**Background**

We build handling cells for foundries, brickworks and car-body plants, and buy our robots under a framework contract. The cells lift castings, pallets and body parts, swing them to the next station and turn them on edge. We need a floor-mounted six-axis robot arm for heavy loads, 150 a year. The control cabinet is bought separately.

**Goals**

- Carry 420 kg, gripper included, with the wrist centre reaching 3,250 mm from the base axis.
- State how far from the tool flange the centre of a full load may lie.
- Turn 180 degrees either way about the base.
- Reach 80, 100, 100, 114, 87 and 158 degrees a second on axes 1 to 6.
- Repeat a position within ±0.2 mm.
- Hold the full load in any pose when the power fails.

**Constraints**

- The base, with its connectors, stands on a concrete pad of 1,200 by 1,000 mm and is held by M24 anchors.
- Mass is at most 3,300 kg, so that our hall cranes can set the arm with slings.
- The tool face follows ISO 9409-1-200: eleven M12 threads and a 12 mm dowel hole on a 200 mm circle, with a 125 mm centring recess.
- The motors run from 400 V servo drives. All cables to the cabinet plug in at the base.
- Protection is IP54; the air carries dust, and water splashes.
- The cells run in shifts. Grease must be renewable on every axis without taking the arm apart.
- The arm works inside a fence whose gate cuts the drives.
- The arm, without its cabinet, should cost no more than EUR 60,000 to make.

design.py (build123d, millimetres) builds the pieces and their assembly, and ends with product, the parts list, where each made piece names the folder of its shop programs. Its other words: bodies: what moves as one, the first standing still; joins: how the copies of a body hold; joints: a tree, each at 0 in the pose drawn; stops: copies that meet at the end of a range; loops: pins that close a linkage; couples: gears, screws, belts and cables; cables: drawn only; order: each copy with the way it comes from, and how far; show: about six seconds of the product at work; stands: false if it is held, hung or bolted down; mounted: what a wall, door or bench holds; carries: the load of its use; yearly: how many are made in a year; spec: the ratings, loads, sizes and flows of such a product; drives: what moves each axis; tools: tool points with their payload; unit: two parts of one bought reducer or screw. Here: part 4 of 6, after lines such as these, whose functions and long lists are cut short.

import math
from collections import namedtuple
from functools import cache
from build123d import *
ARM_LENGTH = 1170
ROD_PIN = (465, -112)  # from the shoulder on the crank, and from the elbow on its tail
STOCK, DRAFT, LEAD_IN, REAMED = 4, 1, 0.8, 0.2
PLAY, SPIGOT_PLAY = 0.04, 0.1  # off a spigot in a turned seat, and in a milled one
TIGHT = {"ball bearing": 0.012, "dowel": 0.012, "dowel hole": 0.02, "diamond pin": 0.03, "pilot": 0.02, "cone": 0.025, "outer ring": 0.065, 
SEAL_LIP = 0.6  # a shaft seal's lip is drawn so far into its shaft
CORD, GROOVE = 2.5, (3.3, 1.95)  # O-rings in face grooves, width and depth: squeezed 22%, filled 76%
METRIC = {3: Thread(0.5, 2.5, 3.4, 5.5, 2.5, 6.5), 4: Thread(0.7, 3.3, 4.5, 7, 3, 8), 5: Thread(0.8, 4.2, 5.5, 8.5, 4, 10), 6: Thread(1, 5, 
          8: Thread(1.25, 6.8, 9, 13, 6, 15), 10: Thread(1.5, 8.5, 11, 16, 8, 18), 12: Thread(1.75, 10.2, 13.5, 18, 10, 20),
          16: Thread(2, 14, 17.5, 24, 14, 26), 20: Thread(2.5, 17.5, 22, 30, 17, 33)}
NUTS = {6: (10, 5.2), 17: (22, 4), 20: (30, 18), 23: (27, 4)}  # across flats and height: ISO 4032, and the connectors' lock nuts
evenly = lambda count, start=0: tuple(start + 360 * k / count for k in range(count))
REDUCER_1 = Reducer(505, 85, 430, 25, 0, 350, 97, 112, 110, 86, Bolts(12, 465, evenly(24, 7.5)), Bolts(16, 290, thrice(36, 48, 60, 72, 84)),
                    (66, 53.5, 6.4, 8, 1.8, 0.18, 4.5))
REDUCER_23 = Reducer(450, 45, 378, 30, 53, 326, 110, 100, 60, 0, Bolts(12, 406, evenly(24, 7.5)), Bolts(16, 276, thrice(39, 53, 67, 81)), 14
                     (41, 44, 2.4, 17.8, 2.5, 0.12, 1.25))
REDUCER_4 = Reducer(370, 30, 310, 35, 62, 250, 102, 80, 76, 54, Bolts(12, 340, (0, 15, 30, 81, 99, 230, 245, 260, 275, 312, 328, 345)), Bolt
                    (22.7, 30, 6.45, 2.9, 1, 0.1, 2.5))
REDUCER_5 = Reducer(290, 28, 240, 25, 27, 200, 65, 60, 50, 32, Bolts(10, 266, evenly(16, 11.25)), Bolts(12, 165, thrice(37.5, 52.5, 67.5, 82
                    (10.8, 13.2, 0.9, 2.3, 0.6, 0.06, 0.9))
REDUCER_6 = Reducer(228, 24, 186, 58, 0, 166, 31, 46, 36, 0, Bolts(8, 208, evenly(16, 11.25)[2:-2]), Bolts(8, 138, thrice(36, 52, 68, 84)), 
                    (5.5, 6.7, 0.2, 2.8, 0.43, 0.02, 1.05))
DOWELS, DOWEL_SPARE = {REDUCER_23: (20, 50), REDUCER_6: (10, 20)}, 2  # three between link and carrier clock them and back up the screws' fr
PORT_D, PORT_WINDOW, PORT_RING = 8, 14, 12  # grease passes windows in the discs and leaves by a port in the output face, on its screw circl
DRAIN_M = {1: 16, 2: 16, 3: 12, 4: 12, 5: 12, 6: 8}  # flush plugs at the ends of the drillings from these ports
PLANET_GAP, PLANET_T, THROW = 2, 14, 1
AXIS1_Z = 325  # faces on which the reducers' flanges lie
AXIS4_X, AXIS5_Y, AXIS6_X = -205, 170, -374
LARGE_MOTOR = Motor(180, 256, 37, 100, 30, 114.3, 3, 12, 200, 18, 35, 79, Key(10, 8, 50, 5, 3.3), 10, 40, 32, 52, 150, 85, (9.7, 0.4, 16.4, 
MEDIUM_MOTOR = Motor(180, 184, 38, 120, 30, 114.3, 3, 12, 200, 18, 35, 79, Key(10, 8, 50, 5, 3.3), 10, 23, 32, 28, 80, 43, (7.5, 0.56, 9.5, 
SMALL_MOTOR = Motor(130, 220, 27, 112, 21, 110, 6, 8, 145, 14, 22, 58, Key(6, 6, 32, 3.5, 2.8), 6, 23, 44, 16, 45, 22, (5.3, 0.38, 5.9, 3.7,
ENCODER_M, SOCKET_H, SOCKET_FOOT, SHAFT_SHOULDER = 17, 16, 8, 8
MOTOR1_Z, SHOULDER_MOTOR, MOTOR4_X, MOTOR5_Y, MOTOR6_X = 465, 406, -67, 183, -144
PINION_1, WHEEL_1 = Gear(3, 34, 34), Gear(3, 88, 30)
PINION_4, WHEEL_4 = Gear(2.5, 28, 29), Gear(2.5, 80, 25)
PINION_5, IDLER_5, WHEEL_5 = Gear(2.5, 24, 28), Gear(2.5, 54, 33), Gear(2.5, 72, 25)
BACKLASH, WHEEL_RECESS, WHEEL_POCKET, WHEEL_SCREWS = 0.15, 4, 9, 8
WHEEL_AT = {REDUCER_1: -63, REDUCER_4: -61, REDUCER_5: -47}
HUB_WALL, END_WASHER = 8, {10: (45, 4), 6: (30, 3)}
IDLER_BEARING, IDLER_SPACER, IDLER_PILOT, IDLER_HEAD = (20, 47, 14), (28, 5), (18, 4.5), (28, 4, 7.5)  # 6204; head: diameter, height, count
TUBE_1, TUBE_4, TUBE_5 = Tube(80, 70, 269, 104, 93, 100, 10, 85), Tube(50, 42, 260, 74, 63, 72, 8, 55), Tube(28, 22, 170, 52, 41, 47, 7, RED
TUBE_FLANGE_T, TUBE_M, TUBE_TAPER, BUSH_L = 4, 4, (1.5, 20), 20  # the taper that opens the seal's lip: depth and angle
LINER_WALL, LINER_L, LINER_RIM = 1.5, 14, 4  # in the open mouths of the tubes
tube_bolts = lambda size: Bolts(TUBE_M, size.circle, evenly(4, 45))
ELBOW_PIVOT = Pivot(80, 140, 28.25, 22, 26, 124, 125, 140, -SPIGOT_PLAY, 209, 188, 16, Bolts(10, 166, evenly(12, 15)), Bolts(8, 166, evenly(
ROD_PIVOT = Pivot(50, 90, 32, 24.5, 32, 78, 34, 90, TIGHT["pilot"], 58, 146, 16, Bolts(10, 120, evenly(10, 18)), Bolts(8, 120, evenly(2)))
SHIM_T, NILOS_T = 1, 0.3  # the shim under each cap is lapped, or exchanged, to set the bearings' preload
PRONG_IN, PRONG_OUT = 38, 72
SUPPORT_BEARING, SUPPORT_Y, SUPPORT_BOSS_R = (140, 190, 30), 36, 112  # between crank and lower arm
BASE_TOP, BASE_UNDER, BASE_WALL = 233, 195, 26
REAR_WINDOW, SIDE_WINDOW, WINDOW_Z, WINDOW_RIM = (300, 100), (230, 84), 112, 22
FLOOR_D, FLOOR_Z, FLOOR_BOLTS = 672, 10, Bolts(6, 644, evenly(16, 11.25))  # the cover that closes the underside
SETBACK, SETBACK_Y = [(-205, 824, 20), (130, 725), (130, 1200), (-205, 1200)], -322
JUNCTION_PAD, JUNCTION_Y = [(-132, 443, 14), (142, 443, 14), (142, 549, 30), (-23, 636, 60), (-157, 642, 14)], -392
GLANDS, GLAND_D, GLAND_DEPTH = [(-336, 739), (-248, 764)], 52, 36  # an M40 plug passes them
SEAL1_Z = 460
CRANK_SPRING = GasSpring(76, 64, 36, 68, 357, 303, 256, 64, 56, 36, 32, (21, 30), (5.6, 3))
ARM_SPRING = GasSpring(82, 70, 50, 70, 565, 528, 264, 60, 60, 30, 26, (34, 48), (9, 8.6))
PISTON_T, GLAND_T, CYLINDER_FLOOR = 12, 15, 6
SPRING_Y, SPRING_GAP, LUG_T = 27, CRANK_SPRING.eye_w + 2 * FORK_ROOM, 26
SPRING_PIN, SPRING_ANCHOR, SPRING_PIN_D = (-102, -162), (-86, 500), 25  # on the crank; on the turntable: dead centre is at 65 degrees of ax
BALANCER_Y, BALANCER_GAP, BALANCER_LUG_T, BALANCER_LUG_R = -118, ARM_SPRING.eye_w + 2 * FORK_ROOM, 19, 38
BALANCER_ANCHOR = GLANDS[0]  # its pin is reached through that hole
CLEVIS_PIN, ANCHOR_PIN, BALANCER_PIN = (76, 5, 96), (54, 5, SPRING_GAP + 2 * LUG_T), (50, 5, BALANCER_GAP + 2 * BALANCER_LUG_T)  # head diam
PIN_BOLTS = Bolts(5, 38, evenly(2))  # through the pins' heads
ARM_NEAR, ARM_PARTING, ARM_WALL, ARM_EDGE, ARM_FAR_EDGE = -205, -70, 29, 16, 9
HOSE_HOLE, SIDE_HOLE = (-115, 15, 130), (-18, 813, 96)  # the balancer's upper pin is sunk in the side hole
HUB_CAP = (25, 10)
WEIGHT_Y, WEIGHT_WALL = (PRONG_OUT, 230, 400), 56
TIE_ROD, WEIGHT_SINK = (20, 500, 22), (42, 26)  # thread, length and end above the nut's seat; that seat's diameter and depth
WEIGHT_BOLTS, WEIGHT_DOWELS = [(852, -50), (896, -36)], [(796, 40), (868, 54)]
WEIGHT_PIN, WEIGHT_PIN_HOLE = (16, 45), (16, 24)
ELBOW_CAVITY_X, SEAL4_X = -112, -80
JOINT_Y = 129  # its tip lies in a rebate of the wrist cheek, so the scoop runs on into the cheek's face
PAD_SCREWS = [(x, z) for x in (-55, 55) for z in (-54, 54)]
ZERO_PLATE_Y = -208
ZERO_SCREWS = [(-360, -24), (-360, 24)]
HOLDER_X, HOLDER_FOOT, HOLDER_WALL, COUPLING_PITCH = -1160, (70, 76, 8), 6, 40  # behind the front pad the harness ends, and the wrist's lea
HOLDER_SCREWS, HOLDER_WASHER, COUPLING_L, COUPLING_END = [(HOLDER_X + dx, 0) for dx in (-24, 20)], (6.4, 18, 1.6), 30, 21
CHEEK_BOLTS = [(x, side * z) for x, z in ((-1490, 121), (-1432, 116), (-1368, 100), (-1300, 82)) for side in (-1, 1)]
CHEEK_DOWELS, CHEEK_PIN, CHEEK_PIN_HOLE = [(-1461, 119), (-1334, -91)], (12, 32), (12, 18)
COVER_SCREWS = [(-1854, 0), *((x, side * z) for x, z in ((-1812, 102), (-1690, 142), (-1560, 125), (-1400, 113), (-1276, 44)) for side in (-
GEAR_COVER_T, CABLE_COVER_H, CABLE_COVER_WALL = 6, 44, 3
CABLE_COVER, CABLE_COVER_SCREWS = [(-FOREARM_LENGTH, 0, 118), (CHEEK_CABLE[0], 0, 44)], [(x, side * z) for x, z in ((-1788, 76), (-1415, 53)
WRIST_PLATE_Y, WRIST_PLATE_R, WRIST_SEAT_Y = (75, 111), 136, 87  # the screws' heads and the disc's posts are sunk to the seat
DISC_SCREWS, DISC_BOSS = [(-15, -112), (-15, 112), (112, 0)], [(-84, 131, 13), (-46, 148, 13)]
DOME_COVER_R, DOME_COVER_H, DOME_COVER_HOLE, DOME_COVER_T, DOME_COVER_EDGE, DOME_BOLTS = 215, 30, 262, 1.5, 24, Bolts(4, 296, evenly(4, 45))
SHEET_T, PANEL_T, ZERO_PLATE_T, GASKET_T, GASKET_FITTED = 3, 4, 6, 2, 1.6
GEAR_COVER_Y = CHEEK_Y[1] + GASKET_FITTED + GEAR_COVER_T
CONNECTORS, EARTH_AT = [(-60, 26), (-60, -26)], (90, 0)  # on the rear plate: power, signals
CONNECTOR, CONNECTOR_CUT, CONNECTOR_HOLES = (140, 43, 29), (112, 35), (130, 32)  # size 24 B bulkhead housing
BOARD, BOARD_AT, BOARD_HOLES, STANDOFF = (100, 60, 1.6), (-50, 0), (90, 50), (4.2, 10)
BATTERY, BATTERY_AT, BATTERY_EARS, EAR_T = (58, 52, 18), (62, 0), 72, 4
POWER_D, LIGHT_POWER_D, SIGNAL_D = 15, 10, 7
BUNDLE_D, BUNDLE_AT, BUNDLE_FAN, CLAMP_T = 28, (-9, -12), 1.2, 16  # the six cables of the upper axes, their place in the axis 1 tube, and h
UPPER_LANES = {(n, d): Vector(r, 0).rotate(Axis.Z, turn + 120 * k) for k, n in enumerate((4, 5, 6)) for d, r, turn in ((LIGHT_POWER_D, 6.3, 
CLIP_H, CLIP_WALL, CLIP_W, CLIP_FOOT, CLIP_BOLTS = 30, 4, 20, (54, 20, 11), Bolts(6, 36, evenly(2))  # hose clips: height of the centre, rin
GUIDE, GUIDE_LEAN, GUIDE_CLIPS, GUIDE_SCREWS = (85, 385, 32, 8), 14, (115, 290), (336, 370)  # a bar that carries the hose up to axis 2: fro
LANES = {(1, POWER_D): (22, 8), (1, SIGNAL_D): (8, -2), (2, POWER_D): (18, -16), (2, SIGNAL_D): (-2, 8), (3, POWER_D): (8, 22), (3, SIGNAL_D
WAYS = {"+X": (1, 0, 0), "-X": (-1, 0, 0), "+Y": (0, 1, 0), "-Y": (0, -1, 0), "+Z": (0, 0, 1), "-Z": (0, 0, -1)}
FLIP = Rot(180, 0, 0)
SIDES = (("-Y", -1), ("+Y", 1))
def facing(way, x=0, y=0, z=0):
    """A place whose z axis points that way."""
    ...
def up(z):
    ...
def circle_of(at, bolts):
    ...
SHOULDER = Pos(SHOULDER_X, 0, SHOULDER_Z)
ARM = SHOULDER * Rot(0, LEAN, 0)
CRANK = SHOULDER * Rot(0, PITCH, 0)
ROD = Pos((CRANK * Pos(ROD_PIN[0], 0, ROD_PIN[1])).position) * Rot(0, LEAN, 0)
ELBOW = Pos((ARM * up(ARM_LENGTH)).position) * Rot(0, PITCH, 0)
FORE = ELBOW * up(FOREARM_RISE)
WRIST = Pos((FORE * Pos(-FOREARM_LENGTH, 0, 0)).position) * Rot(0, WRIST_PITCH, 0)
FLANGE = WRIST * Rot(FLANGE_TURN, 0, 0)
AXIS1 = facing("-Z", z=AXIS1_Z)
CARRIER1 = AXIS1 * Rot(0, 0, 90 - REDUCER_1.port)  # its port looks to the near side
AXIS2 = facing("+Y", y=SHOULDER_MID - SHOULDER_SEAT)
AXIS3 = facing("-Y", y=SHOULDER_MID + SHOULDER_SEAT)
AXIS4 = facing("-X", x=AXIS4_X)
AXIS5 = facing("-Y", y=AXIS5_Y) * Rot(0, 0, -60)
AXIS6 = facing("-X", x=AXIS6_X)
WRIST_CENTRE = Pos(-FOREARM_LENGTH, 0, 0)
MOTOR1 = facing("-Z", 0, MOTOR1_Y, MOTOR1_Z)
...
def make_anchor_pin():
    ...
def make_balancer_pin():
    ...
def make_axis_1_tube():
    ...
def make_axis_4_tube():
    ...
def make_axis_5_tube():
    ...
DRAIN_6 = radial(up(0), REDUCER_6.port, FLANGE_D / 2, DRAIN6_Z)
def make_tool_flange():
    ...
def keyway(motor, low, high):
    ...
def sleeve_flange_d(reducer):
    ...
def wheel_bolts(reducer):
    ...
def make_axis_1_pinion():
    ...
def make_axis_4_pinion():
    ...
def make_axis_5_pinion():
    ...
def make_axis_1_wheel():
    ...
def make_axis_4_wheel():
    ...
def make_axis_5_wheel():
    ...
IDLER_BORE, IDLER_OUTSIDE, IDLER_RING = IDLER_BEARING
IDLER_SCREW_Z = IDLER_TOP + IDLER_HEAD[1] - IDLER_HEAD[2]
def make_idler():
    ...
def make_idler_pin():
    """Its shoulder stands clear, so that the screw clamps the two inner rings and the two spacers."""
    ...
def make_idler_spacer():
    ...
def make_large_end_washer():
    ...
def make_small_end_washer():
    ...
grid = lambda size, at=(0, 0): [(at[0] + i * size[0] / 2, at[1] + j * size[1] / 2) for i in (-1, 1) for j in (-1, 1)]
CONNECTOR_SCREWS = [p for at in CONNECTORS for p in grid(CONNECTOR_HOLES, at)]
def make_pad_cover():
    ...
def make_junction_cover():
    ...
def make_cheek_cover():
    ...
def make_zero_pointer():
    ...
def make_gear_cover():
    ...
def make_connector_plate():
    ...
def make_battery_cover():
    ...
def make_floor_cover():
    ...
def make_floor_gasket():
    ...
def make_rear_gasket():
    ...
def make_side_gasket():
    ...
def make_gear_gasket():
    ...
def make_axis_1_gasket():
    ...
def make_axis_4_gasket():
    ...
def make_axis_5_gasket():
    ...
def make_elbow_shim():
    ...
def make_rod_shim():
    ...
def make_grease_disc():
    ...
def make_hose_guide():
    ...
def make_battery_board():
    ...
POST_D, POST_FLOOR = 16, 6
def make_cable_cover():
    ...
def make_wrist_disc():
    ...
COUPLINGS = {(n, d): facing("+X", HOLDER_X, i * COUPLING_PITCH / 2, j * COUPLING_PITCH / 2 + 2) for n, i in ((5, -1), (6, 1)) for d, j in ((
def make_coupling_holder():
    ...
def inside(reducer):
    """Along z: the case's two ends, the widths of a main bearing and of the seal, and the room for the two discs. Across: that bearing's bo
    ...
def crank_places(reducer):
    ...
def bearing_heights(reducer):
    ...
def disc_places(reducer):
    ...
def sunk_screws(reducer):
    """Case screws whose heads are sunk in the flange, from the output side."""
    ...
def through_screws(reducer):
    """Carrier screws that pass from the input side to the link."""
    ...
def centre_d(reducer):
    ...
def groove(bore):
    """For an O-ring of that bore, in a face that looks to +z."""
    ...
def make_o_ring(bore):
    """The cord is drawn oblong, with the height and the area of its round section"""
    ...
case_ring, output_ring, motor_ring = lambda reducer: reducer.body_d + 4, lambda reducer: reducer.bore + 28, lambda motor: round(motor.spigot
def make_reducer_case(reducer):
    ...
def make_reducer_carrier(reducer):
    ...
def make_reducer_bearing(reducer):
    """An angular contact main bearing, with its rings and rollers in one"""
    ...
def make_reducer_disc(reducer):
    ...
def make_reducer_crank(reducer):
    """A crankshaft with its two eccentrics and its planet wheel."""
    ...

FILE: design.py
def make_reducer_seal(reducer):
    room = inside(reducer)
    return up(room.front - room.seal) * make_seal(reducer.carrier_d, room.seat, room.seal)


def sleeve_face(reducer):
    return WHEEL_AT[reducer] - WHEEL_RECESS


def make_reducer_sleeve(reducer):
    """The input of a reducer that cables pass through: the sun wheel, its journal, and a flange for the wheel."""
    room, sun = inside(reducer), -reducer.spigot - 2 * PLANET_GAP - PLANET_T
    journal, flange = centre_d(reducer) - 0.1, sleeve_flange_d(reducer) - PLAY
    with BuildPart() as sleeve:
        add(lathed([(reducer.bore, sleeve_face(reducer)), (flange, sleeve_face(reducer), 0.5), (flange, sun), (reducer.input_d, sun), (reducer.input_d, room.back),
                    (journal, room.back), (journal, room.back + room.ring), (reducer.bore, room.back + room.ring)]))
        add(tube(journal + 6, reducer.bore, room.back + 4.05, room.back + room.ring - 4.05))
        machine(drilled([p * FLIP for p in circle_of(up(sleeve_face(reducer)), wheel_bolts(reducer))], 6, sun - sleeve_face(reducer), flat=True))
    return sleeve.part


INPUT_WALL = 10


def make_input_gear(reducer, motor, reach):
    """A solid reducer's sun wheel, in the motor's frame: it sits on the shaft, under an end screw."""
    floor = motor.shaft_l + 1
    end = max(floor + INPUT_WALL, reach - reducer.spigot)
    mouth = [(METRIC[motor.end_m].sink, end), (METRIC[motor.end_m].sink, floor + INPUT_WALL)] if end > floor + INPUT_WALL else []
    with BuildPart() as gear:
        add(lathed([(motor.shaft_d, SHAFT_SHOULDER, LEAD_IN), (reducer.input_d, SHAFT_SHOULDER), (reducer.input_d, end, 1), *mouth,
                    (METRIC[motor.end_m].clear, floor + INPUT_WALL), (METRIC[motor.end_m].clear, floor), (motor.shaft_d, floor)]))
        add(keyway(motor, 0, floor), mode=Mode.SUBTRACT)
    return gear.part


# ======== Bought: servo motors

MOTOR_WALL, MOTOR_SHIELD, BRAKE_T, CAP_WALL = 6, 20, 26, 4


def motor_bore_d(motor):
    return motor.side - 2 * MOTOR_WALL - 10


def power_socket(motor):
    return Pos(motor.side / 2 + SOCKET_FOOT, 0, motor.power_at - motor.length) * Rot(0, 90, 0) * Rot(0, 0, 90)


def encoder_socket(motor):
    return Pos(motor.cap_side / 2, 0, -motor.length - motor.cap / 2) * Rot(0, 90, 0) * Rot(0, 0, 90)


def motor_bearing_places(motor):
    return [up(-MOTOR_SHIELD), up(-motor.length + 2)]


def key_place(motor):
    return Pos(motor.shaft_d / 2 - motor.key.in_shaft, 0, motor.shaft_l - 5 - motor.key.length / 2) * Rot(0, 90, 0)


def fluted(side, motor):
    """A square with its corners cut back to clear the flange's screws."""
    half, notch = side / 2, motor.side / 2 - motor.notch
    corner = [(half, notch, 3), (notch, notch, 5), (notch, half, 3)]
    return polygon([(*tuple(Vector(x, y).rotate(Axis.Z, a))[:2], r) for a in evenly(4) for x, y, r in corner]) if half > notch else oblong(side, side, 14)


def make_motor_frame(motor):
    journal = motor.shaft_d + 8
    with BuildPart() as frame:
        add(prism(oblong(motor.side, motor.side, 10), "Z", -motor.flange_t, 0))
        add(prism(fluted(motor.side, motor), "Z", -motor.length, -motor.flange_t))
        add(lathed([(0, 0), (motor.spigot_d - SPIGOT_PLAY, 0), (motor.spigot_d - SPIGOT_PLAY, motor.spigot, 0.5), (0, motor.spigot)]))
        add(power_socket(motor) * lathed([(0, -SOCKET_FOOT - 1), (motor.power_m + 22, -SOCKET_FOOT - 1), (motor.power_m + 10, 0), (motor.power_m, 0), (motor.power_m, SOCKET_H), (0, SOCKET_H)]))
        add(tube(motor_bore_d(motor), 0, -motor.length + MOTOR_SHIELD, -MOTOR_SHIELD), mode=Mode.SUBTRACT)
        add(tube(journal + 2, 0, -motor.length, motor.spigot), mode=Mode.SUBTRACT)
        add([at * tube(2 * journal, 0, 0, MOTOR_SHIELD - 2) for at in motor_bearing_places(motor)], mode=Mode.SUBTRACT)
        add(groove(motor_ring(motor)), mode=Mode.SUBTRACT)
        machine(clear(motor_bolts(up(0), motor), motor.m, motor.flange_t, 0))
    return frame.part


def make_motor_cap(motor):
    with BuildPart() as cap:
        add(prism(fluted(motor.cap_side, motor), "Z", -motor.length - motor.cap, -motor.length, edge=(2, 0)))
        add(tube(motor.cap_side - 2 * CAP_WALL, 0, -motor.length - motor.cap + CAP_WALL, -motor.length), mode=Mode.SUBTRACT)
        add(encoder_socket(motor) * tube(ENCODER_M, 0, -1, SOCKET_H))
    return cap.part


def stack_of(motor):
    """From where to where the laminations reach."""
    return -motor.length + MOTOR_SHIELD + BRAKE_T + 20, -MOTOR_SHIELD - 18


def make_motor_stator(motor):
    (low, high), outside = stack_of(motor), motor_bore_d(motor)
    gap = round(0.6 * outside)
    return lathed([(gap, low - 15), (outside - 12, low - 15), (outside - 12, low), (outside, low), (outside, high), (outside - 12, high), (outside - 12, high + 15), (gap, high + 15)])


def make_motor_rotor(motor):
    (low, high), journal, magnets = stack_of(motor), motor.shaft_d + 8 - 0.1, round(0.6 * motor_bore_d(motor)) - 2
    brake, tail = -motor.length + MOTOR_SHIELD + BRAKE_T / 2, -motor.length - motor.cap + CAP_WALL + 6
    with BuildPart() as rotor:
        add(lathed([(0, tail), (10, tail), (10, -motor.length), (journal, -motor.length), (journal, brake - 3), (magnets, brake - 3), (magnets, brake + 3), (journal, brake + 3), (journal, low), (magnets, low), (magnets, high),
                    (journal + 8, high), (journal + 8, -MOTOR_SHIELD - 0.1), (journal, -MOTOR_SHIELD - 0.1), (journal, SHAFT_SHOULDER), (motor.shaft_d, SHAFT_SHOULDER), (motor.shaft_d, motor.shaft_l, 1), (0, motor.shaft_l)]))
        add(key_place(motor) * make_key(motor), mode=Mode.SUBTRACT)
        machine(drilled([up(motor.shaft_l)], motor.end_m, 3 * motor.end_m))
    return rotor.part


def make_motor_bearing(motor):
    return tube(2 * (motor.shaft_d + 8), motor.shaft_d + 8, 0, MOTOR_SHIELD - 2)


def make_motor_brake(motor):
    """Magnet body and springs on one side of the rotor's friction disc, the counter plate on the other."""
    low, outside, bore = -motor.length + MOTOR_SHIELD, motor_bore_d(motor) - 16, motor.shaft_d + 16
    mid, slot = low + BRAKE_T / 2, round(0.6 * motor_bore_d(motor))
    return lathed([(bore, low), (outside, low), (outside, low + BRAKE_T), (bore, low + BRAKE_T), (bore, mid + 3.2), (slot, mid + 3.2), (slot, mid - 3.2), (bore, mid - 3.2)])


def make_motor_encoder(motor):
    return tube(58, 10.2, -motor.length - motor.cap + CAP_WALL + 3, -motor.length)


def make_key(motor):
    with BuildPart(mode=Mode.PRIVATE) as key:
        with BuildSketch():
            SlotOverall(motor.key.length, motor.key.width)
        extrude(amount=motor.key.height)
    return key.part


def plug_exit(m, angled):
    """Where the cable leaves a plug; z is the way it goes."""
    return Pos(m + 12, 0, SOCKET_H + 4 + m / 2) * Rot(0, 90, 0) if angled else up(SOCKET_H + 4 + round(0.7 * m))


def make_plug(m, angled):
    end = plug_exit(m, angled)
    with BuildPart() as plug:
        add(lathed([(m, 1), (m + 6, 1, 1), (m + 6, SOCKET_H + 3, 1), (0, SOCKET_H + 3), (0, SOCKET_H), (m, SOCKET_H)]))
        add(lathed([(0, SOCKET_H), (m - 1, SOCKET_H), (m - 1, end.position.Z, 0.5 if angled else 3), (0, end.position.Z)]))
        if angled:
            add(end * lathed([(0, -1.5 * m - 12), (m, -1.5 * m - 12, 4), (m, 0, 2), (0, 0)]))
    return plug.part


# ======== Bought: bearings, seals, screws and fittings

def make_cup(pivot):
    """The outer ring of a taper roller bearing; its back lies on z = 0."""
    race = 0.83 * pivot.outside
    return lathed([(race, 0), (pivot.outside, 0, 1.5), (pivot.outside, pivot.ring_w), (race + pivot.ring_w * 0.57, pivot.ring_w)])


def make_cone(pivot):
    """The inner ring with its rollers and cage."""
    race, low = 0.83 * pivot.outside - 0.1, pivot.width - pivot.cone_w
    rib = pivot.bore + (pivot.outside - pivot.bore) * 0.45
    return lathed([(pivot.bore, low), (rib - 10, low), (race + (low + 2) * 0.57, low + 2), (race + (pivot.ring_w - 1) * 0.57, pivot.ring_w - 1), (rib, pivot.ring_w + 1), (rib, pivot.width), (pivot.bore, pivot.width, 1.5)])


def make_nilos_ring(pivot):
    """Clamped on the cone's back, which is z = 0; its lip closes the bearing's seat."""
    rim, t = pivot.outside - 0.3, NILOS_T
    return lathed([(pivot.bore + 0.2, 0), (rim - 2 * t, 0), (rim - 2 * t, -4), (rim, -4), (rim, t), (pivot.bore + 0.2, t)])


def make_ring(bore, outside, width):
    return lathed([(bore, 0, 0.3), (outside, 0, 0.3), (outside, width, 0.3), (bore, width, 0.3)])


def make_bush(size):
    return make_ring(size.d, size.bush_d + TIGHT["bush"], BUSH_L)


def make_liner(size):
    """A split bush with a flared mouth; its rim lies on the tube's end, at z = 0."""
    r, bore, rim = (size.bore + TIGHT["liner"]) / 2, size.bore / 2 - LINER_WALL, size.d / 2 - 2
    return turned([(bore, -LINER_L), (r, -LINER_L), (r, 0), (rim, 0), (rim, LINER_RIM), (bore, LINER_RIM, LINER_WALL)])


def make_seal(bore, outside, width):
    lip = (outside - bore) / 4
    bore -= 2 * SEAL_LIP
    return lathed([(bore, width / 3), (bore + lip, width / 3), (bore + lip, width - 2), (outside - lip, width - 2), (outside - lip, 0), (outside, 0), (outside, width), (bore + lip, width)])


@cache
def make_screw(standard, m, length):
    """Without its thread and its broken edges"""
    head, high = (METRIC[m].head, m) if standard == "ISO4762" else ({4: 7.6, 5: 9.5, 6: 10.5}[m], 0.55 * m)
    crown = [(head, high)] if standard == "ISO4762" else [(head, 0.3 * high), (0.5 * head, high)]
    with BuildPart() as screw:
        add(lathed([(0, -length), (m, -length), (m, 0), (head, 0), *crown, (0, high)]))
        with BuildSketch(Plane.XY.offset(high)):
            RegularPolygon(METRIC[m].key / 2 if standard == "ISO4762" else 0.3 * m, 6, major_radius=False)
        extrude(amount=-0.55 * high, mode=Mode.SUBTRACT)
    return screw.part


def make_dowel(d, length, over=0):
    return lathed([(0, 0), (d + over, 0, d / 10), (d + over, length, d / 10), (0, length)])


def make_diamond_pin(d, length):
    """The second of a pair of dowels: its upper half is relieved along x, toward the first, so that it only clocks. Its shank is a press fit, its two lands a slip fit."""
    with BuildPart() as pin:
        add(make_dowel(d, length, TIGHT["diamond pin"]))
        add(tube(2 * d, d - PLAY, length / 2, length), mode=Mode.SUBTRACT)
        with BuildSketch(Plane.XY.offset(length / 2)):
            Circle(d)
            Polygon((d / 3, 0), (0, 2 * d / 3), (-d / 3, 0), (0, -2 * d / 3), mode=Mode.SUBTRACT)
        extrude(amount=length, mode=Mode.SUBTRACT)
    return pin.part


def make_grease_plug():
    with BuildPart() as plug:
        add(lathed([(0, -12), (12, -12, 1), (12, 0), (17, 0), (17, 3, 0.5), (0, 3)]))
        with BuildSketch(Plane.XY.offset(3)):
            RegularPolygon(3, 6, major_radius=False)
        extrude(amount=-7, mode=Mode.SUBTRACT)
    return plug.part


def make_flush_plug(m):
    with BuildPart() as plug:
        add(lathed([(0, -12), (m, -12, 1), (m, -2), (0, -2)]))
        with BuildSketch(Plane.XY.offset(-2)):
            RegularPolygon(m / 4, 6, major_radius=False)
        extrude(amount=-5, mode=Mode.SUBTRACT)
    return plug.part


def make_buffer(d, height, m):
    return turned([(0, -12), (m / 2, -12), (m / 2, 0), (d / 2, 0), (d / 2 - 1, height, 4), (0, height)])


def make_hub_cap():
    with BuildPart() as cap:
        add(make_buffer(*HUB_CAP, 8))
        with BuildSketch(Plane.XY.offset(HUB_CAP[1])):
            RegularPolygon(3, 6, major_radius=False)
        extrude(amount=-6, mode=Mode.SUBTRACT)
    return cap.part


GLAND_WAYS = [((-7, 0), POWER_D), ((11, 0), SIGNAL_D)]


def make_gland():
    with BuildPart() as gland:
        r = (GLAND_D + TIGHT["grommet"]) / 2
        add(turned([(0, -16), (r, -16), (r, 0), (GLAND_D / 2 + 9, 0), (GLAND_D / 2 + 9, 8, 4), (0, 8)]))
        machine([Hole(Pos(x, y, 8), d, 25) for (x, y), d in GLAND_WAYS])
    return gland.part


TUBE1_LANES = {**LANES, **{key: (BUNDLE_AT[0] + BUNDLE_FAN * at.X, BUNDLE_AT[1] + BUNDLE_FAN * at.Y) for key, at in UPPER_LANES.items()}}
TUBE1_WAYS = [(at, d) for (_, d), at in TUBE1_LANES.items()]


def make_harness_clamp(hole, ways, thickness=CLAMP_T):
    """A split rubber plug that grips and seals the cables in a round hole."""
    d = hole + TIGHT["grommet"]
    with BuildPart() as clamp:
        add(lathed([(0, 0), (d, 0, 1.5), (d, thickness, 1.5), (0, thickness)]))
        machine([Hole(Pos(x, y, thickness), size, thickness + 1) for (x, y), size in ways])
    return clamp.part


def make_clip(bore):
    """A hinged ring on a foot, which lies on z = 0; the hose runs along x."""
    with BuildPart() as clip:
        add(prism(oblong(*CLIP_FOOT[:2], 4), "Z", 0, CLIP_FOOT[2]))
        add(prism(belt([(0, CLIP_H, bore / 2 + CLIP_WALL), (0, CLIP_FOOT[2], CLIP_FOOT[1] / 2 - 1)]) - disc(0, CLIP_H, bore / 2), "X", -CLIP_W / 2, CLIP_W / 2))
        machine(drilled(clip_screws(up(0), 0), CLIP_BOLTS.m, CLIP_FOOT[2], flat=True))
    return clip.part


def make_coupling(m):
    """The socket on a wrist lead: its thread passes the holder's wall, whose rear face is z = 0, and takes a lock nut and the harness's plug."""
    back, body = -HOLDER_WALL - COUPLING_L, m + 4
    return lathed([(0, back), (body, back, 3), (body, -HOLDER_WALL), (m, -HOLDER_WALL), (m, COUPLING_END), (0, COUPLING_END)])


def make_blind_grommet(d):
    r = d / 2
    return turned([(0, 0), (r - 5, 0), (r - 5, -3), (r + 2, -3), (r + 2, 0), (r, 0), (r, SHEET_T), (r + 4, SHEET_T), (r + 3, SHEET_T + 3), (0, SHEET_T + 3)])


def make_connector():
    length, width, height = CONNECTOR
    with BuildPart() as connector:
        add(prism(oblong(length, width, 4), "Z", 0, 4))
        add(prism(oblong(length - 22, width, 4), "Z", 4, height))
        add(prism(oblong(CONNECTOR_CUT[0] - 2, CONNECTOR_CUT[1] - 1, 4), "Z", -14, 0))
        add(prism(oblong(length - 30, width - 8, 4), "Z", height - 12, height), mode=Mode.SUBTRACT)
        machine(clear([Pos(x, y, 4) for x, y in grid(CONNECTOR_HOLES)], 4, 5))
    return connector.part


def make_battery():
    with BuildPart() as pack:
        add(prism(oblong(*BATTERY[:2], 4), "Z", 0, BATTERY[2]))
        add(prism(oblong(BATTERY_EARS + 12, 14, 4), "Z", 0, EAR_T))
        machine(clear([Pos(side * BATTERY_EARS / 2, 0, EAR_T) for side in (-1, 1)], 4, EAR_T + 1))
    return pack.part


def make_standoff():
    return tube(STANDOFF[0], 3, 0, STANDOFF[1])


def make_earth_stud():
    return lathed([(0, 0), (6, 0), (6, 16, 0.6), (0, 16)])


def make_tie_rod():
    return lathed([(0, -TIE_ROD[1]), (TIE_ROD[0], -TIE_ROD[1], 0.6), (TIE_ROD[0], 0), (0, 0)])

def make_nut(m):
    across, high = NUTS[m]
    with BuildPart() as nut:
        with BuildSketch():
            RegularPolygon(across / 2, 6, major_radius=False)
            Circle(m / 2, mode=Mode.SUBTRACT)
        extrude(amount=high)
        add(lathed([(0, 0), (across, 0), (1.5 * across, high / 3), (1.5 * across, 2 * high / 3), (across, high), (0, high)]), mode=Mode.INTERSECT)
    return nut.part


# ======== Bought: the gas springs. z runs from the cylinder's eye to the rod's

Strut = namedtuple("Strut", "size at length")


def strut(size, start, end):
    return Strut(size, Plane(start, x_dir=(0, 1, 0), z_dir=end - start).location, (end - start).length)


STRUTS = {"spring": strut(CRANK_SPRING, (CRANK * Pos(SPRING_PIN[0], SPRING_Y, SPRING_PIN[1])).position, Vector(SPRING_ANCHOR[0], SPRING_Y, SPRING_ANCHOR[1])),
          "balancer": strut(ARM_SPRING, Vector(BALANCER_ANCHOR[0], BALANCER_Y, BALANCER_ANCHOR[1]), (ARM * Pos(SIDE_HOLE[0], BALANCER_Y, SIDE_HOLE[1])).position)}
SPRING, BALANCER = STRUTS.values()


def spring_eye(d, width):
    """An eye with its spherical bearing, whose inner ring stands out on both sides."""
    half = [(SPRING_PIN_D / 2 + 0.03, width / 2), (15, width / 2), (17, width / 2 - 2), (d / 2, width / 2 - 2, 4)]
    return turned(mirrored(half), "X")


def make_spring_cylinder(size):
    high, floor = size.length - GLAND_T, size.start + CYLINDER_FLOOR
    low = high - PISTON_T - size.stroke
    reserve = [(size.bore - 4, low), (size.bore - 4, floor)] if low > floor else []
    with BuildPart() as cylinder:
        add(spring_eye(size.eye_d, size.eye_w))
        add(lathed([(0, 22), (size.neck_d, 22), (size.neck_d, size.start - 6), (size.d, size.start), (size.d, size.length, 2), (size.rod_d + 0.1, size.length), (size.rod_d + 0.1, high),
                    (size.bore, high), (size.bore, low), *reserve, (0, floor)]))
    return cylinder.part


def make_spring_rod(size):
    near, far = -size.rod_length, -size.rod_length - PISTON_T
    neck = [(size.neck_d, 6 - size.start), (size.rod_d, -size.start)] if size.neck_d < size.rod_d else []
    with BuildPart() as rod:
        add(spring_eye(size.rod_eye_d, size.eye_w))
        add(lathed([(0, -20), (size.neck_d, -20), *neck, (size.rod_d, near), (size.bore - 0.1, near), (size.bore - 0.1, far), (0, far)]))
    return rod.part


# ======== Where everything sits

# Drive: its reducer, the places of its axis on the links that carry case and carrier, its motor, and the motor's place
Drive = namedtuple("Drive", "reducer case carrier motor motor_at")
DRIVES = {1: Drive(REDUCER_1, AXIS1, CARRIER1, LARGE_MOTOR, MOTOR1),
          2: Drive(REDUCER_23, SHOULDER * AXIS2, ARM * AXIS2, LARGE_MOTOR, SHOULDER * MOTOR2),
          3: Drive(REDUCER_23, SHOULDER * AXIS3, CRANK * AXIS3, LARGE_MOTOR, SHOULDER * MOTOR3),
          4: Drive(REDUCER_4, FORE * AXIS4, FORE * AXIS4, MEDIUM_MOTOR, FORE * MOTOR4),
          5: Drive(REDUCER_5, FORE * WRIST_CENTRE * AXIS5, WRIST * AXIS5, SMALL_MOTOR, FORE * MOTOR5),
          6: Drive(REDUCER_6, WRIST * AXIS6, FLANGE * AXIS6, SMALL_MOTOR, WRIST * MOTOR6)}
LINKS = {1: ("turntable", "base"), 2: ("turntable", "lower arm"), 3: ("turntable", "crank"), 4: ("elbow", "forearm"), 5: ("forearm", "wrist"), 6: ("wrist", "flange")}  # case and motor, carrier
CASE = {n: d.case for n, d in DRIVES.items()}
CARRIER = {n: d.carrier for n, d in DRIVES.items()}
MOTOR = {n: d.motor_at for n, d in DRIVES.items()}
LARGE, SMALL, SHOULDERS = (1, 2, 3), (5, 6), (2, 3)
SLEEVE = {1: CASE[1], 4: CASE[4] * Rot(0, 0, 180 / WHEEL_4.teeth), 5: CASE[5]}  # turned so that the teeth mesh
WHEEL = {n: at * up(WHEEL_AT[DRIVES[n].reducer]) * FLIP for n, at in SLEEVE.items()}
IDLER_PIN = FORE * IDLER_FACE
IDLER = IDLER_PIN * up(IDLER_SPACER[1]) * Rot(0, 0, 180 / IDLER_5.teeth)
IDLER_BEARINGS = [IDLER, IDLER * up(IDLER_5.width - IDLER_RING)]
SHAFT_END = {n: d.motor_at * up(d.motor.shaft_l + 1) for n, d in DRIVES.items()}
POWER_SOCKET = {n: d.motor_at * power_socket(d.motor) for n, d in DRIVES.items()}
SIGNAL_SOCKET = {n: d.motor_at * encoder_socket(d.motor) for n, d in DRIVES.items()}
DOMES = [CASE[n] * MOTOR_ON_PLATE * FLIP for n in SHOULDERS]
ELBOW_AXLES = [ARM * at * up(SHIM_T) for at in stub_places(ELBOW_PIVOT, 0, ARM_LENGTH)]
ROD_AXLES = [link * at * up(SHIM_T) for link in (CRANK, ELBOW) for at in stub_places(ROD_PIVOT, *ROD_PIN)]
DOWEL_PLACES = {n: [p * up(-DOWELS[d.reducer][1] / 2) for p in dowel_places(d.carrier, d.reducer)] for n, d in DRIVES.items() if d.reducer in DOWELS}
PIN_FACES = {"Clevis": CRANK * CLEVIS_FACE, "Anchor": ANCHOR_FACE_AT}
BALANCER_PINS = [BALANCER_FOOT, ARM * BALANCER_HEAD]
BUFFERS = [*(("turntable", at) for at in TABLE_BUFFERS), ("lower arm", ARM * ARM_BUFFER), ("elbow", ELBOW * ELBOW_BUFFER)]
DRAINS = {1: DRAIN_1, 2: ARM * DRAIN_2, 3: CRANK * DRAIN_3, 4: FORE * DRAIN_4, 5: WRIST * DRAIN_5, 6: CARRIER[6] * DRAIN_6}
ELBOW_BEARINGS = [ELBOW * at for at in bearing_places(ELBOW_PIVOT, 0, 0)]
ROD_BEARINGS = [ROD * at for z in (0, ARM_LENGTH) for at in bearing_places(ROD_PIVOT, 0, z)]
SUPPORT = ARM * facing("+Y", y=SUPPORT_Y)
pin_pair = lambda places, way, y: [Plane((x, y, z), x_dir=(places[1][0] - places[0][0], 0, places[1][1] - places[0][1]), z_dir=WAYS[way]).location for x, z in places]
WEIGHT_PINS = [CRANK * at for way, side in SIDES for at in pin_pair(WEIGHT_DOWELS, way, side * (PRONG_OUT - WEIGHT_PIN[1] / 2))]
WEIGHT_NUTS = [CRANK * facing("+Y", x, WEIGHT_Y[2] - WEIGHT_SINK[1], z) for x, z in WEIGHT_BOLTS]
CHEEK_PINS = [FORE * at for at in pin_pair(CHEEK_DOWELS, "+Y", JOINT_Y - CHEEK_PIN[1] / 2)]
GEAR_COVER_AT = FORE * facing("-Y", y=GEAR_COVER_Y)
CABLE_COVER_AT = FORE * facing("+Y", y=GEAR_COVER_Y)
TUBES, TUBE_FACES = {1: TUBE_1, 4: TUBE_4, 5: TUBE_5}, {1: TUBE1_FACE, 4: FORE * TUBE4_FACE, 5: CABLE_COVER_AT * WRIST_CENTRE}
TUBE_AT = {n: at * up(GASKET_FITTED) for n, at in TUBE_FACES.items()}
LINERS = {n: [at * up(TUBE_FLANGE_T), at * up(-TUBES[n].length) * FLIP][:1 if n == 1 else 2] for n, at in TUBE_AT.items()}  # the gland holds the cables off the upper mouth of axis 1
GUIDE_CLIP_PLACES = [GUIDE_AT * Pos(x, 0, GUIDE[3]) for x in GUIDE_CLIPS]
HOSE_CLIPS = [*GUIDE_CLIP_PLACES, ARM * ARM_CLIP_AT, ELBOW * ELBOW_CLIP_AT]
EYE_SHIMS = [s.at * up(z) * Rot(0, 90 * side, 0) * up(s.size.eye_w / 2) for s in STRUTS.values() for z in (0, s.length) for side in (-1, 1)]
BUSHES = {1: facing("-Z", z=SEAL1_Z - TUBE_1.seal_t - 2), 4: FORE * facing("-X", SEAL4_X - TUBE_4.seal_t - 2), 5: WRIST * facing("+Y", y=SEAL5_Y + 2)}
SOCKETS = {key: FORE * at for key, at in COUPLINGS.items()}
HARNESS_PLUGS = {key: at * up(COUPLING_END - SOCKET_H) for key, at in SOCKETS.items()}
FLOOR_PLATE = FLOOR_FACE * up(GASKET_FITTED)
DISC_AT = WRIST * facing("-Y", y=WRIST_SEAT_Y)
JUNCTION_AT, CHEEK_COVER_AT, POINTER_AT = facing("-Y", y=JUNCTION_Y), facing("-Y", y=SETBACK_Y), FORE * facing("-Y", y=ZERO_PLATE_Y)
REAR_PLATE, SIDE_PLATE = REAR_FACE * up(GASKET_FITTED), SIDE_FACE * up(GASKET_FITTED)
CONNECTOR_PLACES = [REAR_PLATE * Pos(x, y, PANEL_T) for x, y in CONNECTORS]
EARTH = REAR_PLATE * Pos(*EARTH_AT, PANEL_T) * FLIP
STANDOFFS = [SIDE_PLATE * Pos(x, y, PANEL_T) * FLIP for x, y in grid(BOARD_HOLES, BOARD_AT)]
BOARD_PLACE, BATTERY_PLACE = SIDE_PLATE * Pos(*BOARD_AT, PANEL_T - STANDOFF[1]) * FLIP, SIDE_PLATE * Pos(BATTERY_AT) * FLIP
GREASE_PLUGS = [*(("turntable", at) for at in (*GREASE_1, *(CASE[n] * at for n in SHOULDERS for at in PLATE_PLUGS))),
                *(("elbow", ELBOW * at) for at in GREASE_4), *(("forearm", FORE * at) for at in GREASE_5)]

# O-rings close each grease room at the reducer's flange and port, at the motor and round a cable tube: the body that carries one, its bore, and the face that has its groove
ORing = namedtuple("ORing", "body bore face")
O_RINGS = {**{f"Axis {n} case O-ring": ORing(LINKS[n][0], case_ring(d.reducer), CASE[n] * FLIP) for n, d in DRIVES.items()},
           **{f"Axis {n} output O-ring": ORing(LINKS[n][1], output_ring(DRIVES[n].reducer), CARRIER[n] * up(DRIVES[n].reducer.output)) for n in SLEEVE},
           **{f"Axis {n} port O-ring": ORing(LINKS[n][1], PORT_RING, port_of(d.carrier, d.reducer)) for n, d in DRIVES.items()},
           **{f"Motor {n} O-ring": ORing(LINKS[n][0], motor_ring(d.motor), MOTOR[n]) for n, d in DRIVES.items()}}

HOLDER_SEATS = [FORE * facing("-Y", x, HOLDER_Y - HOLDER_FOOT[2], z) for x, z in HOLDER_SCREWS]

# Screws: the body that carries them, standard, thread, length, and the places of their heads.
# Cap screws are of grade 12.9. All are set with medium threadlocker, which also seals those whose holes open into grease
Screws = namedtuple("Screws", "body standard m length places")
CAP, BUTTON = "ISO4762", "ISO7380"
on = lambda frame, places: [frame * at for at in places]
at_points = lambda frame, points, z: [frame * Pos(x, y, z) for x, y in points]
motor_screws = lambda n: on(MOTOR[n], [p * FLIP for p in motor_bolts(up(-DRIVES[n].motor.flange_t), DRIVES[n].motor)])
wheel_screws = lambda n, gear: circle_of(WHEEL[n] * up(gear.width - WHEEL_POCKET), wheel_bolts(DRIVES[n].reducer))
axle_screws = lambda at, pivot: circle_of(at * up(pivot.cap_t - pivot.bolts.m), pivot.bolts)
SCREWS = {
    "Axis 1 case screw": Screws("turntable", CAP, 12, 100, on(CASE[1], sunk_screws(REDUCER_1))),
    "Axis 1 carrier screw": Screws("base", CAP, 16, 60, [p * up(BASE_UNDER - AXIS1_Z + REDUCER_1.output) * FLIP for p in carrier_bolts(CARRIER1, REDUCER_1)]),
    "Axis 1 wheel screw": Screws("centre gear 1", CAP, 6, 25, wheel_screws(1, WHEEL_1)),
    **{f"Axis {n} case screw": Screws("turntable", CAP, 12, 110, on(CASE[n], PLATE_SCREW_SEATS)) for n in SHOULDERS},
    **{f"Axis {n} carrier screw": Screws(LINKS[n][1], CAP, 16, 180, on(CARRIER[n], through_screws(REDUCER_23))) for n in SHOULDERS},
    **{f"Axis {n} dome screw": Screws("turntable", BUTTON, 4, 8, circle_of(at * up(DOME_COVER_T), DOME_BOLTS)) for n, at in zip(SHOULDERS, DOMES)},
    "Axis 4 case screw": Screws("elbow", CAP, 12, 110, [FORE * p * up(CASE4_GRIP - DRUM_LENGTH) for p in CASE4_SUNK]),
    "Axis 4 low screw": Screws("elbow", CAP, 12, 140, on(FORE, CASE4_LOW)),
    "Axis 4 carrier screw": Screws("forearm", CAP, REDUCER_4.carrier.m, 160, on(CARRIER[4], through_screws(REDUCER_4))),
    "Axis 4 wheel screw": Screws("centre gear 4", CAP, 6, 20, wheel_screws(4, WHEEL_4)),
    "Axis 5 case screw": Screws("forearm", CAP, 10, 35, on(CASE[5], sunk_screws(REDUCER_5))),
    "Axis 5 carrier screw": Screws("wrist", CAP, 12, 40, on(WRIST, CARRIER5_HEADS)),
    "Axis 5 wheel screw": Screws("centre gear 5", CAP, 6, 20, wheel_screws(5, WHEEL_5)),
    "Axis 6 case screw": Screws("wrist", CAP, 8, 90, [p * FLIP for p in circle_of(CASE[6] * up(-CASE6_GRIP), REDUCER_6.case)]),
    "Axis 6 carrier screw": Screws("flange", CAP, 8, 100, on(CARRIER[6], through_screws(REDUCER_6))),
    **{f"Motor {n} screw": Screws(LINKS[n][0], CAP, d.motor.m, 25 if n in SMALL else 35, motor_screws(n)) for n, d in DRIVES.items()},
    **{f"Motor {n} end screw": Screws(f"rotor {n}", CAP, d.motor.end_m, {1: 25, 4: 25, 5: 16, 6: 25}.get(n, 30), [SHAFT_END[n] * up(END_WASHER[d.motor.end_m][1] if n in SLEEVE else INPUT_WALL)]) for n, d in DRIVES.items()},
    "Elbow axle screw": Screws("lower arm", CAP, 10, 25, [p for at in ELBOW_AXLES for p in axle_screws(at, ELBOW_PIVOT)]),
    "Crank axle screw": Screws("crank", CAP, 10, 25, [p for at in ROD_AXLES[:2] for p in axle_screws(at, ROD_PIVOT)]),
    "Tail axle screw": Screws("elbow", CAP, 10, 25, [p for at in ROD_AXLES[2:] for p in axle_screws(at, ROD_PIVOT)]),
    "Root screw": Screws("forearm", CAP, 12, 45, on(FORE, RING_SCREW_SEATS)),
    "Ring blanking screw": Screws("forearm", CAP, 16, 12, [FORE * RING_EYE]),
    "Cheek screw": Screws("forearm", CAP, 12, 65, [FORE * facing("+Y", x, JOINT_Y + CHEEK_GRIP, z) for x, z in CHEEK_BOLTS]),
    "Idler screw": Screws("forearm", CAP, 8, 50, [IDLER_PIN * up(IDLER_SCREW_Z)]),
    "Gear cover screw": Screws("forearm", BUTTON, 6, 16, at_points(CABLE_COVER_AT, COVER_SCREWS, 0)),
    **{f"Axis {n} tube screw": Screws("base" if n == 1 else "forearm", BUTTON, TUBE_M, 10 if n == 5 else 12, circle_of(TUBE_AT[n] * up(TUBE_FLANGE_T), tube_bolts(t))) for n, t in TUBES.items()},
    "Clevis pin screw": Screws("crank", BUTTON, PIN_BOLTS.m, 14, circle_of(PIN_FACES["Clevis"] * up(CLEVIS_PIN[1]), PIN_BOLTS)),
    "Anchor pin screw": Screws("turntable", BUTTON, PIN_BOLTS.m, 14, circle_of(PIN_FACES["Anchor"] * up(ANCHOR_PIN[1]), PIN_BOLTS)),
    **{f"Balancer {end} screw": Screws(body, BUTTON, PIN_BOLTS.m, 14, circle_of(at * up(BALANCER_PIN[1]), PIN_BOLTS)) for end, body, at in zip(("foot", "head"), LINKS[2], BALANCER_PINS)},
    "Floor cover screw": Screws("base", BUTTON, FLOOR_BOLTS.m, 14, circle_of(FLOOR_PLATE * up(SHEET_T), FLOOR_BOLTS)),
    "Holder screw": Screws("forearm", BUTTON, 6, 20, [at * up(HOLDER_WASHER[2]) for at in HOLDER_SEATS]),
    "Guide screw": Screws("turntable", CAP, 8, 20, [GUIDE_AT * Pos(x, 0, GUIDE[3]) for x in GUIDE_SCREWS]),
    "Guide clip screw": Screws("turntable", CAP, CLIP_BOLTS.m, 16, [p for at in GUIDE_CLIP_PLACES for p in clip_screws(at, GUIDE[3])]),
    "Arm clip screw": Screws("lower arm", CAP, CLIP_BOLTS.m, 40, on(ARM, clip_screws(ARM_CLIP_AT, ARM_WALL))),
    "Elbow clip screw": Screws("elbow", CAP, CLIP_BOLTS.m, 30, on(ELBOW, ELBOW_CLIP_SCREWS)),
    "Forearm clip screw": Screws("forearm", CAP, CLIP_BOLTS.m, 70, on(FORE, FOREARM_CLIP_SCREWS)),
    "Earth screw": Screws("base", CAP, 6, 10, [BASE_EARTH]),
    "Cable cover screw": Screws("forearm", CAP, 5, 12, at_points(CABLE_COVER_AT, CABLE_COVER_SCREWS, POST_FLOOR)),
    "Disc screw": Screws("wrist", CAP, 5, 16, at_points(DISC_AT, DISC_SCREWS, POST_FLOOR)),
    "Pad cover screw": Screws("forearm", BUTTON, 5, 12, [p for at in PAD_FACES for p in at_points(FORE * at, PAD_SCREWS, SHEET_T)]),
    "Pointer screw": Screws("forearm", BUTTON, 5, 16, at_points(POINTER_AT, ZERO_SCREWS, ZERO_PLATE_T)),
    "Turntable cover screw": Screws("turntable", BUTTON, 5, 12, at_points(JUNCTION_AT, JUNCTION_SCREWS, SHEET_T) + at_points(CHEEK_COVER_AT, CHEEK_SCREWS, SHEET_T)),
    "Connector plate screw": Screws("base", BUTTON, 6, 14, at_points(REAR_PLATE, window_screws(REAR_WINDOW), PANEL_T)),
    "Battery cover screw": Screws("base", BUTTON, 6, 14, at_points(SIDE_PLATE, window_screws(SIDE_WINDOW), PANEL_T)),
    "Connector screw": Screws("base", CAP, 4, 8, at_points(REAR_PLATE, CONNECTOR_SCREWS, PANEL_T + 4)),
    "Battery screw": Screws("base", CAP, 4, 8, [BATTERY_PLACE * Pos(side * BATTERY_EARS / 2, 0, EAR_T) for side in (-1, 1)]),
    "Board screw": Screws("base", CAP, 3, 6, at_points(BOARD_PLACE, grid(BOARD_HOLES), BOARD[2])),
}


def screw_for(name):
    return make_screw(*SCREWS[name][1:4])


def drain_plug_for(n):
    return DRAINS[n] * make_flush_plug(DRAIN_M[n])


def o_ring_for(name):
    return O_RINGS[name].face * up(-GROOVE[1] / 2) * make_o_ring(O_RINGS[name].bore)


if __name__ == "__main__":
    elbow_axle, rod_axle, motor_plate, dome_cover, pad_cover = make_elbow_axle(), make_rod_axle(), make_motor_plate(), make_dome_cover(), make_pad_cover()
    once = cache(lambda make, *sizes: make(*sizes))
    assembly = Compound(children=[
        Location() * make_base(),  # Base-1
        Location() * make_turntable(),  # Turntable-1
        ARM * make_lower_arm(),  # Lower arm-1
        CRANK * make_crank(),  # Crank-1
        CRANK * make_near_counterweight(),  # Near counterweight-1
        CRANK * make_far_counterweight(),  # Far counterweight-1
        ROD * make_rod(),  # Rod-1
        ELBOW * make_elbow_housing(),  # Elbow housing-1

        FORE * make_adapter_ring(),  # Adapter ring-1
        FORE * make_forearm(),  # Forearm-1
        FORE * make_wrist_cheek(),  # Wrist cheek-1
        WRIST * make_wrist_body(),  # Wrist body-1
        CARRIER[6] * make_tool_flange(),  # Tool flange-1
        *[CASE[n] * motor_plate for n in SHOULDERS],  # Motor plate
        *[at * dome_cover for at in DOMES],  # Dome cover
        *[at * elbow_axle for at in ELBOW_AXLES],  # Elbow axle
        *[at * rod_axle for at in ROD_AXLES],  # Rod axle
        *[at * up(-SHIM_T) * once(make_elbow_shim) for at in ELBOW_AXLES],  # Elbow shim
        *[at * up(-SHIM_T) * once(make_rod_shim) for at in ROD_AXLES],  # Rod shim
        *[at * up(-SHIM_T) * once(make_grease_disc) for at in ELBOW_BEARINGS],  # Grease disc
        PIN_FACES["Clevis"] * make_clevis_pin(),  # Clevis pin-1
        PIN_FACES["Anchor"] * make_anchor_pin(),  # Anchor pin-1
        *[at * once(make_balancer_pin) for at in BALANCER_PINS],  # Balancer pin
        TUBE_AT[1] * make_axis_1_tube(),  # Axis 1 tube-1
        TUBE_FACES[1] * make_axis_1_gasket(),  # Axis 1 gasket-1
        TUBE_AT[4] * make_axis_4_tube(),  # Axis 4 tube-1
        TUBE_FACES[4] * make_axis_4_gasket(),  # Axis 4 gasket-1
        TUBE_AT[5] * make_axis_5_tube(),  # Axis 5 tube-1
        TUBE_FACES[5] * make_axis_5_gasket(),  # Axis 5 gasket-1
        MOTOR[1] * make_axis_1_pinion(),  # Axis 1 pinion-1
        MOTOR[4] * make_axis_4_pinion(),  # Axis 4 pinion-1
        MOTOR[5] * make_axis_5_pinion(),  # Axis 5 pinion-1
        WHEEL[1] * make_axis_1_wheel(),  # Axis 1 wheel-1
        WHEEL[4] * make_axis_4_wheel(),  # Axis 4 wheel-1
        WHEEL[5] * make_axis_5_wheel(),  # Axis 5 wheel-1
        IDLER * make_idler(),  # Idler-1
        IDLER_PIN * make_idler_pin(),  # Idler pin-1
        *[at * up(-IDLER_SPACER[1]) * once(make_idler_spacer) for at in IDLER_BEARINGS],  # Idler spacer
        *[SHAFT_END[n] * once(make_large_end_washer) for n in (1, 4)],  # Large end washer
        SHAFT_END[5] * make_small_end_washer(),  # Small end washer-1
        *[FORE * at * pad_cover for at in PAD_FACES],  # Pad cover
        JUNCTION_AT * make_junction_cover(),  # Junction cover-1
        CHEEK_COVER_AT * make_cheek_cover(),  # Cheek cover-1
        POINTER_AT * make_zero_pointer(),  # Zero pointer-1
        GEAR_COVER_AT * make_gear_cover(),  # Gear cover-1
        GEAR_COVER_AT * up(GEAR_COVER_T + GASKET_FITTED - GASKET_T) * make_gear_gasket(),  # Gear gasket-1
        CABLE_COVER_AT * make_cable_cover(),  # Cable cover-1
        DISC_AT * make_wrist_disc(),  # Wrist disc-1
        FORE * make_coupling_holder(),  # Coupling holder-1
        *[at * once(make_ring, *HOLDER_WASHER) for at in HOLDER_SEATS],  # Holder washer
        GUIDE_AT * make_hose_guide(),  # Hose guide-1
        FLOOR_PLATE * make_floor_cover(),  # Floor cover-1
        FLOOR_FACE * make_floor_gasket(),  # Floor gasket-1
        REAR_PLATE * make_connector_plate(),  # Connector plate-1
        SIDE_PLATE * make_battery_cover(),  # Battery cover-1
        REAR_FACE * make_rear_gasket(),  # Rear gasket-1
        SIDE_FACE * make_side_gasket(),  # Side gasket-1
        BOARD_PLACE * make_battery_board(),  # Battery board-1
        CASE[1] * make_reducer_case(REDUCER_1),  # Axis 1 reducer case-1
        CASE[1] * make_reducer_seal(REDUCER_1),  # Axis 1 reducer seal-1
        *[CASE[1] * at * once(make_reducer_bearing, REDUCER_1) for at in bearing_heights(REDUCER_1)],  # Axis 1 reducer bearing
        CARRIER[1] * make_reducer_carrier(REDUCER_1),  # Axis 1 reducer carrier-1
        *[CARRIER[1] * at * once(make_reducer_disc, REDUCER_1) for at in disc_places(REDUCER_1)],  # Axis 1 reducer disc
        *[CARRIER[1] * at * once(make_reducer_crank, REDUCER_1) for at in crank_places(REDUCER_1)],  # Axis 1 reducer crankshaft
        SLEEVE[1] * make_reducer_sleeve(REDUCER_1),  # Axis 1 reducer input-1
        *[CASE[n] * once(make_reducer_case, REDUCER_23) for n in SHOULDERS],  # Shoulder reducer case
        *[CASE[n] * once(make_reducer_seal, REDUCER_23) for n in SHOULDERS],  # Shoulder reducer seal
        *[CASE[n] * at * once(make_reducer_bearing, REDUCER_23) for n in SHOULDERS for at in bearing_heights(REDUCER_23)],  # Shoulder reducer bearing
        *[CARRIER[n] * once(make_reducer_carrier, REDUCER_23) for n in SHOULDERS],  # Shoulder reducer carrier
        *[CARRIER[n] * at * once(make_reducer_disc, REDUCER_23) for n in SHOULDERS for at in disc_places(REDUCER_23)],  # Shoulder reducer disc
        *[CARRIER[n] * at * once(make_reducer_crank, REDUCER_23) for n in SHOULDERS for at in crank_places(REDUCER_23)],  # Shoulder reducer crankshaft
        *[MOTOR[n] * once(make_input_gear, REDUCER_23, LARGE_MOTOR, PLATE_H) for n in SHOULDERS],  # Shoulder reducer input
        CASE[4] * make_reducer_case(REDUCER_4),  # Axis 4 reducer case-1
        CASE[4] * make_reducer_seal(REDUCER_4),  # Axis 4 reducer seal-1
        *[CASE[4] * at * once(make_reducer_bearing, REDUCER_4) for at in bearing_heights(REDUCER_4)],  # Axis 4 reducer bearing
        CARRIER[4] * make_reducer_carrier(REDUCER_4),  # Axis 4 reducer carrier-1
        *[CARRIER[4] * at * once(make_reducer_disc, REDUCER_4) for at in disc_places(REDUCER_4)],  # Axis 4 reducer disc
        *[CARRIER[4] * at * once(make_reducer_crank, REDUCER_4) for at in crank_places(REDUCER_4)],  # Axis 4 reducer crankshaft
        SLEEVE[4] * make_reducer_sleeve(REDUCER_4),  # Axis 4 reducer input-1
        CASE[5] * make_reducer_case(REDUCER_5),  # Axis 5 reducer case-1
        CASE[5] * make_reducer_seal(REDUCER_5),  # Axis 5 reducer seal-1
        *[CASE[5] * at * once(make_reducer_bearing, REDUCER_5) for at in bearing_heights(REDUCER_5)],  # Axis 5 reducer bearing
        CARRIER[5] * make_reducer_carrier(REDUCER_5),  # Axis 5 reducer carrier-1
        *[CARRIER[5] * at * once(make_reducer_disc, REDUCER_5) for at in disc_places(REDUCER_5)],  # Axis 5 reducer disc
        *[CARRIER[5] * at * once(make_reducer_crank, REDUCER_5) for at in crank_places(REDUCER_5)],  # Axis 5 reducer crankshaft
        SLEEVE[5] * make_reducer_sleeve(REDUCER_5),  # Axis 5 reducer input-1
        CASE[6] * make_reducer_case(REDUCER_6),  # Axis 6 reducer case-1
        CASE[6] * make_reducer_seal(REDUCER_6),  # Axis 6 reducer seal-1
        *[CASE[6] * at * once(make_reducer_bearing, REDUCER_6) for at in bearing_heights(REDUCER_6)],  # Axis 6 reducer bearing
        CARRIER[6] * make_reducer_carrier(REDUCER_6),  # Axis 6 reducer carrier-1
        *[CARRIER[6] * at * once(make_reducer_disc, REDUCER_6) for at in disc_places(REDUCER_6)],  # Axis 6 reducer disc
        *[CARRIER[6] * at * once(make_reducer_crank, REDUCER_6) for at in crank_places(REDUCER_6)],  # Axis 6 reducer crankshaft
        MOTOR[6] * make_input_gear(REDUCER_6, SMALL_MOTOR, MOTOR6_X - AXIS6_X),  # Axis 6 reducer input-1
        *[MOTOR[n] * once(make_motor_frame, LARGE_MOTOR) for n in LARGE],  # Large motor frame
        *[MOTOR[n] * once(make_motor_cap, LARGE_MOTOR) for n in LARGE],  # Large motor cap
        *[MOTOR[n] * once(make_motor_stator, LARGE_MOTOR) for n in LARGE],  # Large motor stator
        *[MOTOR[n] * once(make_motor_rotor, LARGE_MOTOR) for n in LARGE],  # Large motor rotor
        *[MOTOR[n] * once(make_motor_brake, LARGE_MOTOR) for n in LARGE],  # Large motor brake
        *[MOTOR[n] * once(make_motor_encoder, LARGE_MOTOR) for n in LARGE],  # Large motor encoder
        *[MOTOR[n] * at * once(make_motor_bearing, LARGE_MOTOR) for n in LARGE for at in motor_bearing_places(LARGE_MOTOR)],  # Large motor bearing
        MOTOR[4] * make_motor_frame(MEDIUM_MOTOR),  # Medium motor frame-1
        MOTOR[4] * make_motor_cap(MEDIUM_MOTOR),  # Medium motor cap-1
        MOTOR[4] * make_motor_stator(MEDIUM_MOTOR),  # Medium motor stator-1
        MOTOR[4] * make_motor_rotor(MEDIUM_MOTOR),  # Medium motor rotor-1
        MOTOR[4] * make_motor_brake(MEDIUM_MOTOR),  # Medium motor brake-1
        MOTOR[4] * make_motor_encoder(MEDIUM_MOTOR),  # Medium motor encoder-1
        *[MOTOR[4] * at * once(make_motor_bearing, MEDIUM_MOTOR) for at in motor_bearing_places(MEDIUM_MOTOR)],  # Medium motor bearing
        *[MOTOR[n] * once(make_motor_frame, SMALL_MOTOR) for n in SMALL],  # Small motor frame
        *[MOTOR[n] * once(make_motor_cap, SMALL_MOTOR) for n in SMALL],  # Small motor cap
        *[MOTOR[n] * once(make_motor_stator, SMALL_MOTOR) for n in SMALL],  # Small motor stator
        *[MOTOR[n] * once(make_motor_rotor, SMALL_MOTOR) for n in SMALL],  # Small motor rotor
        *[MOTOR[n] * once(make_motor_brake, SMALL_MOTOR) for n in SMALL],  # Small motor brake
        *[MOTOR[n] * once(make_motor_encoder, SMALL_MOTOR) for n in SMALL],  # Small motor encoder
        *[MOTOR[n] * at * once(make_motor_bearing, SMALL_MOTOR) for n in SMALL for at in motor_bearing_places(SMALL_MOTOR)],  # Small motor bearing
        *[at * once(make_cup, ELBOW_PIVOT) for at in ELBOW_BEARINGS],  # Elbow bearing cup
        *[at * once(make_cone, ELBOW_PIVOT) for at in ELBOW_BEARINGS],  # Elbow bearing cone
        *[at * once(make_cup, ROD_PIVOT) for at in ROD_BEARINGS],  # Rod bearing cup
        *[at * once(make_cone, ROD_PIVOT) for at in ROD_BEARINGS],  # Rod bearing cone
        *[at * up(ELBOW_PIVOT.width) * once(make_nilos_ring, ELBOW_PIVOT) for at in ELBOW_BEARINGS],  # Elbow sealing ring
        *[at * up(ROD_PIVOT.width) * once(make_nilos_ring, ROD_PIVOT) for at in ROD_BEARINGS],  # Rod sealing ring
        SUPPORT * make_ring(SUPPORT_BEARING[0] + 24, *SUPPORT_BEARING[1:]),  # Support bearing outer ring-1
        SUPPORT * make_ring(SUPPORT_BEARING[0], SUPPORT_BEARING[0] + 23.9, SUPPORT_BEARING[2]),  # Support bearing inner ring-1
        *[at * once(make_ring, 28.7, IDLER_OUTSIDE, IDLER_RING) for at in IDLER_BEARINGS],  # Idler bearing outer ring
        *[at * once(make_ring, IDLER_BORE, 28.6, IDLER_RING) for at in IDLER_BEARINGS],  # Idler bearing inner ring
        up(SEAL1_Z - TUBE_1.seal_t) * make_seal(TUBE_1.d, TUBE_1.seal_d, TUBE_1.seal_t),  # Axis 1 seal-1
        FORE * facing("+X", SEAL4_X - TUBE_4.seal_t) * make_seal(TUBE_4.d, TUBE_4.seal_d, TUBE_4.seal_t),  # Axis 4 seal-1
        WRIST * facing("-Y", y=SEAL5_Y) * make_seal(TUBE_5.d, TUBE_5.seal_d, TUBE_5.seal_t),  # Axis 5 seal-1
        BUSHES[1] * make_bush(TUBE_1),  # Axis 1 bush-1
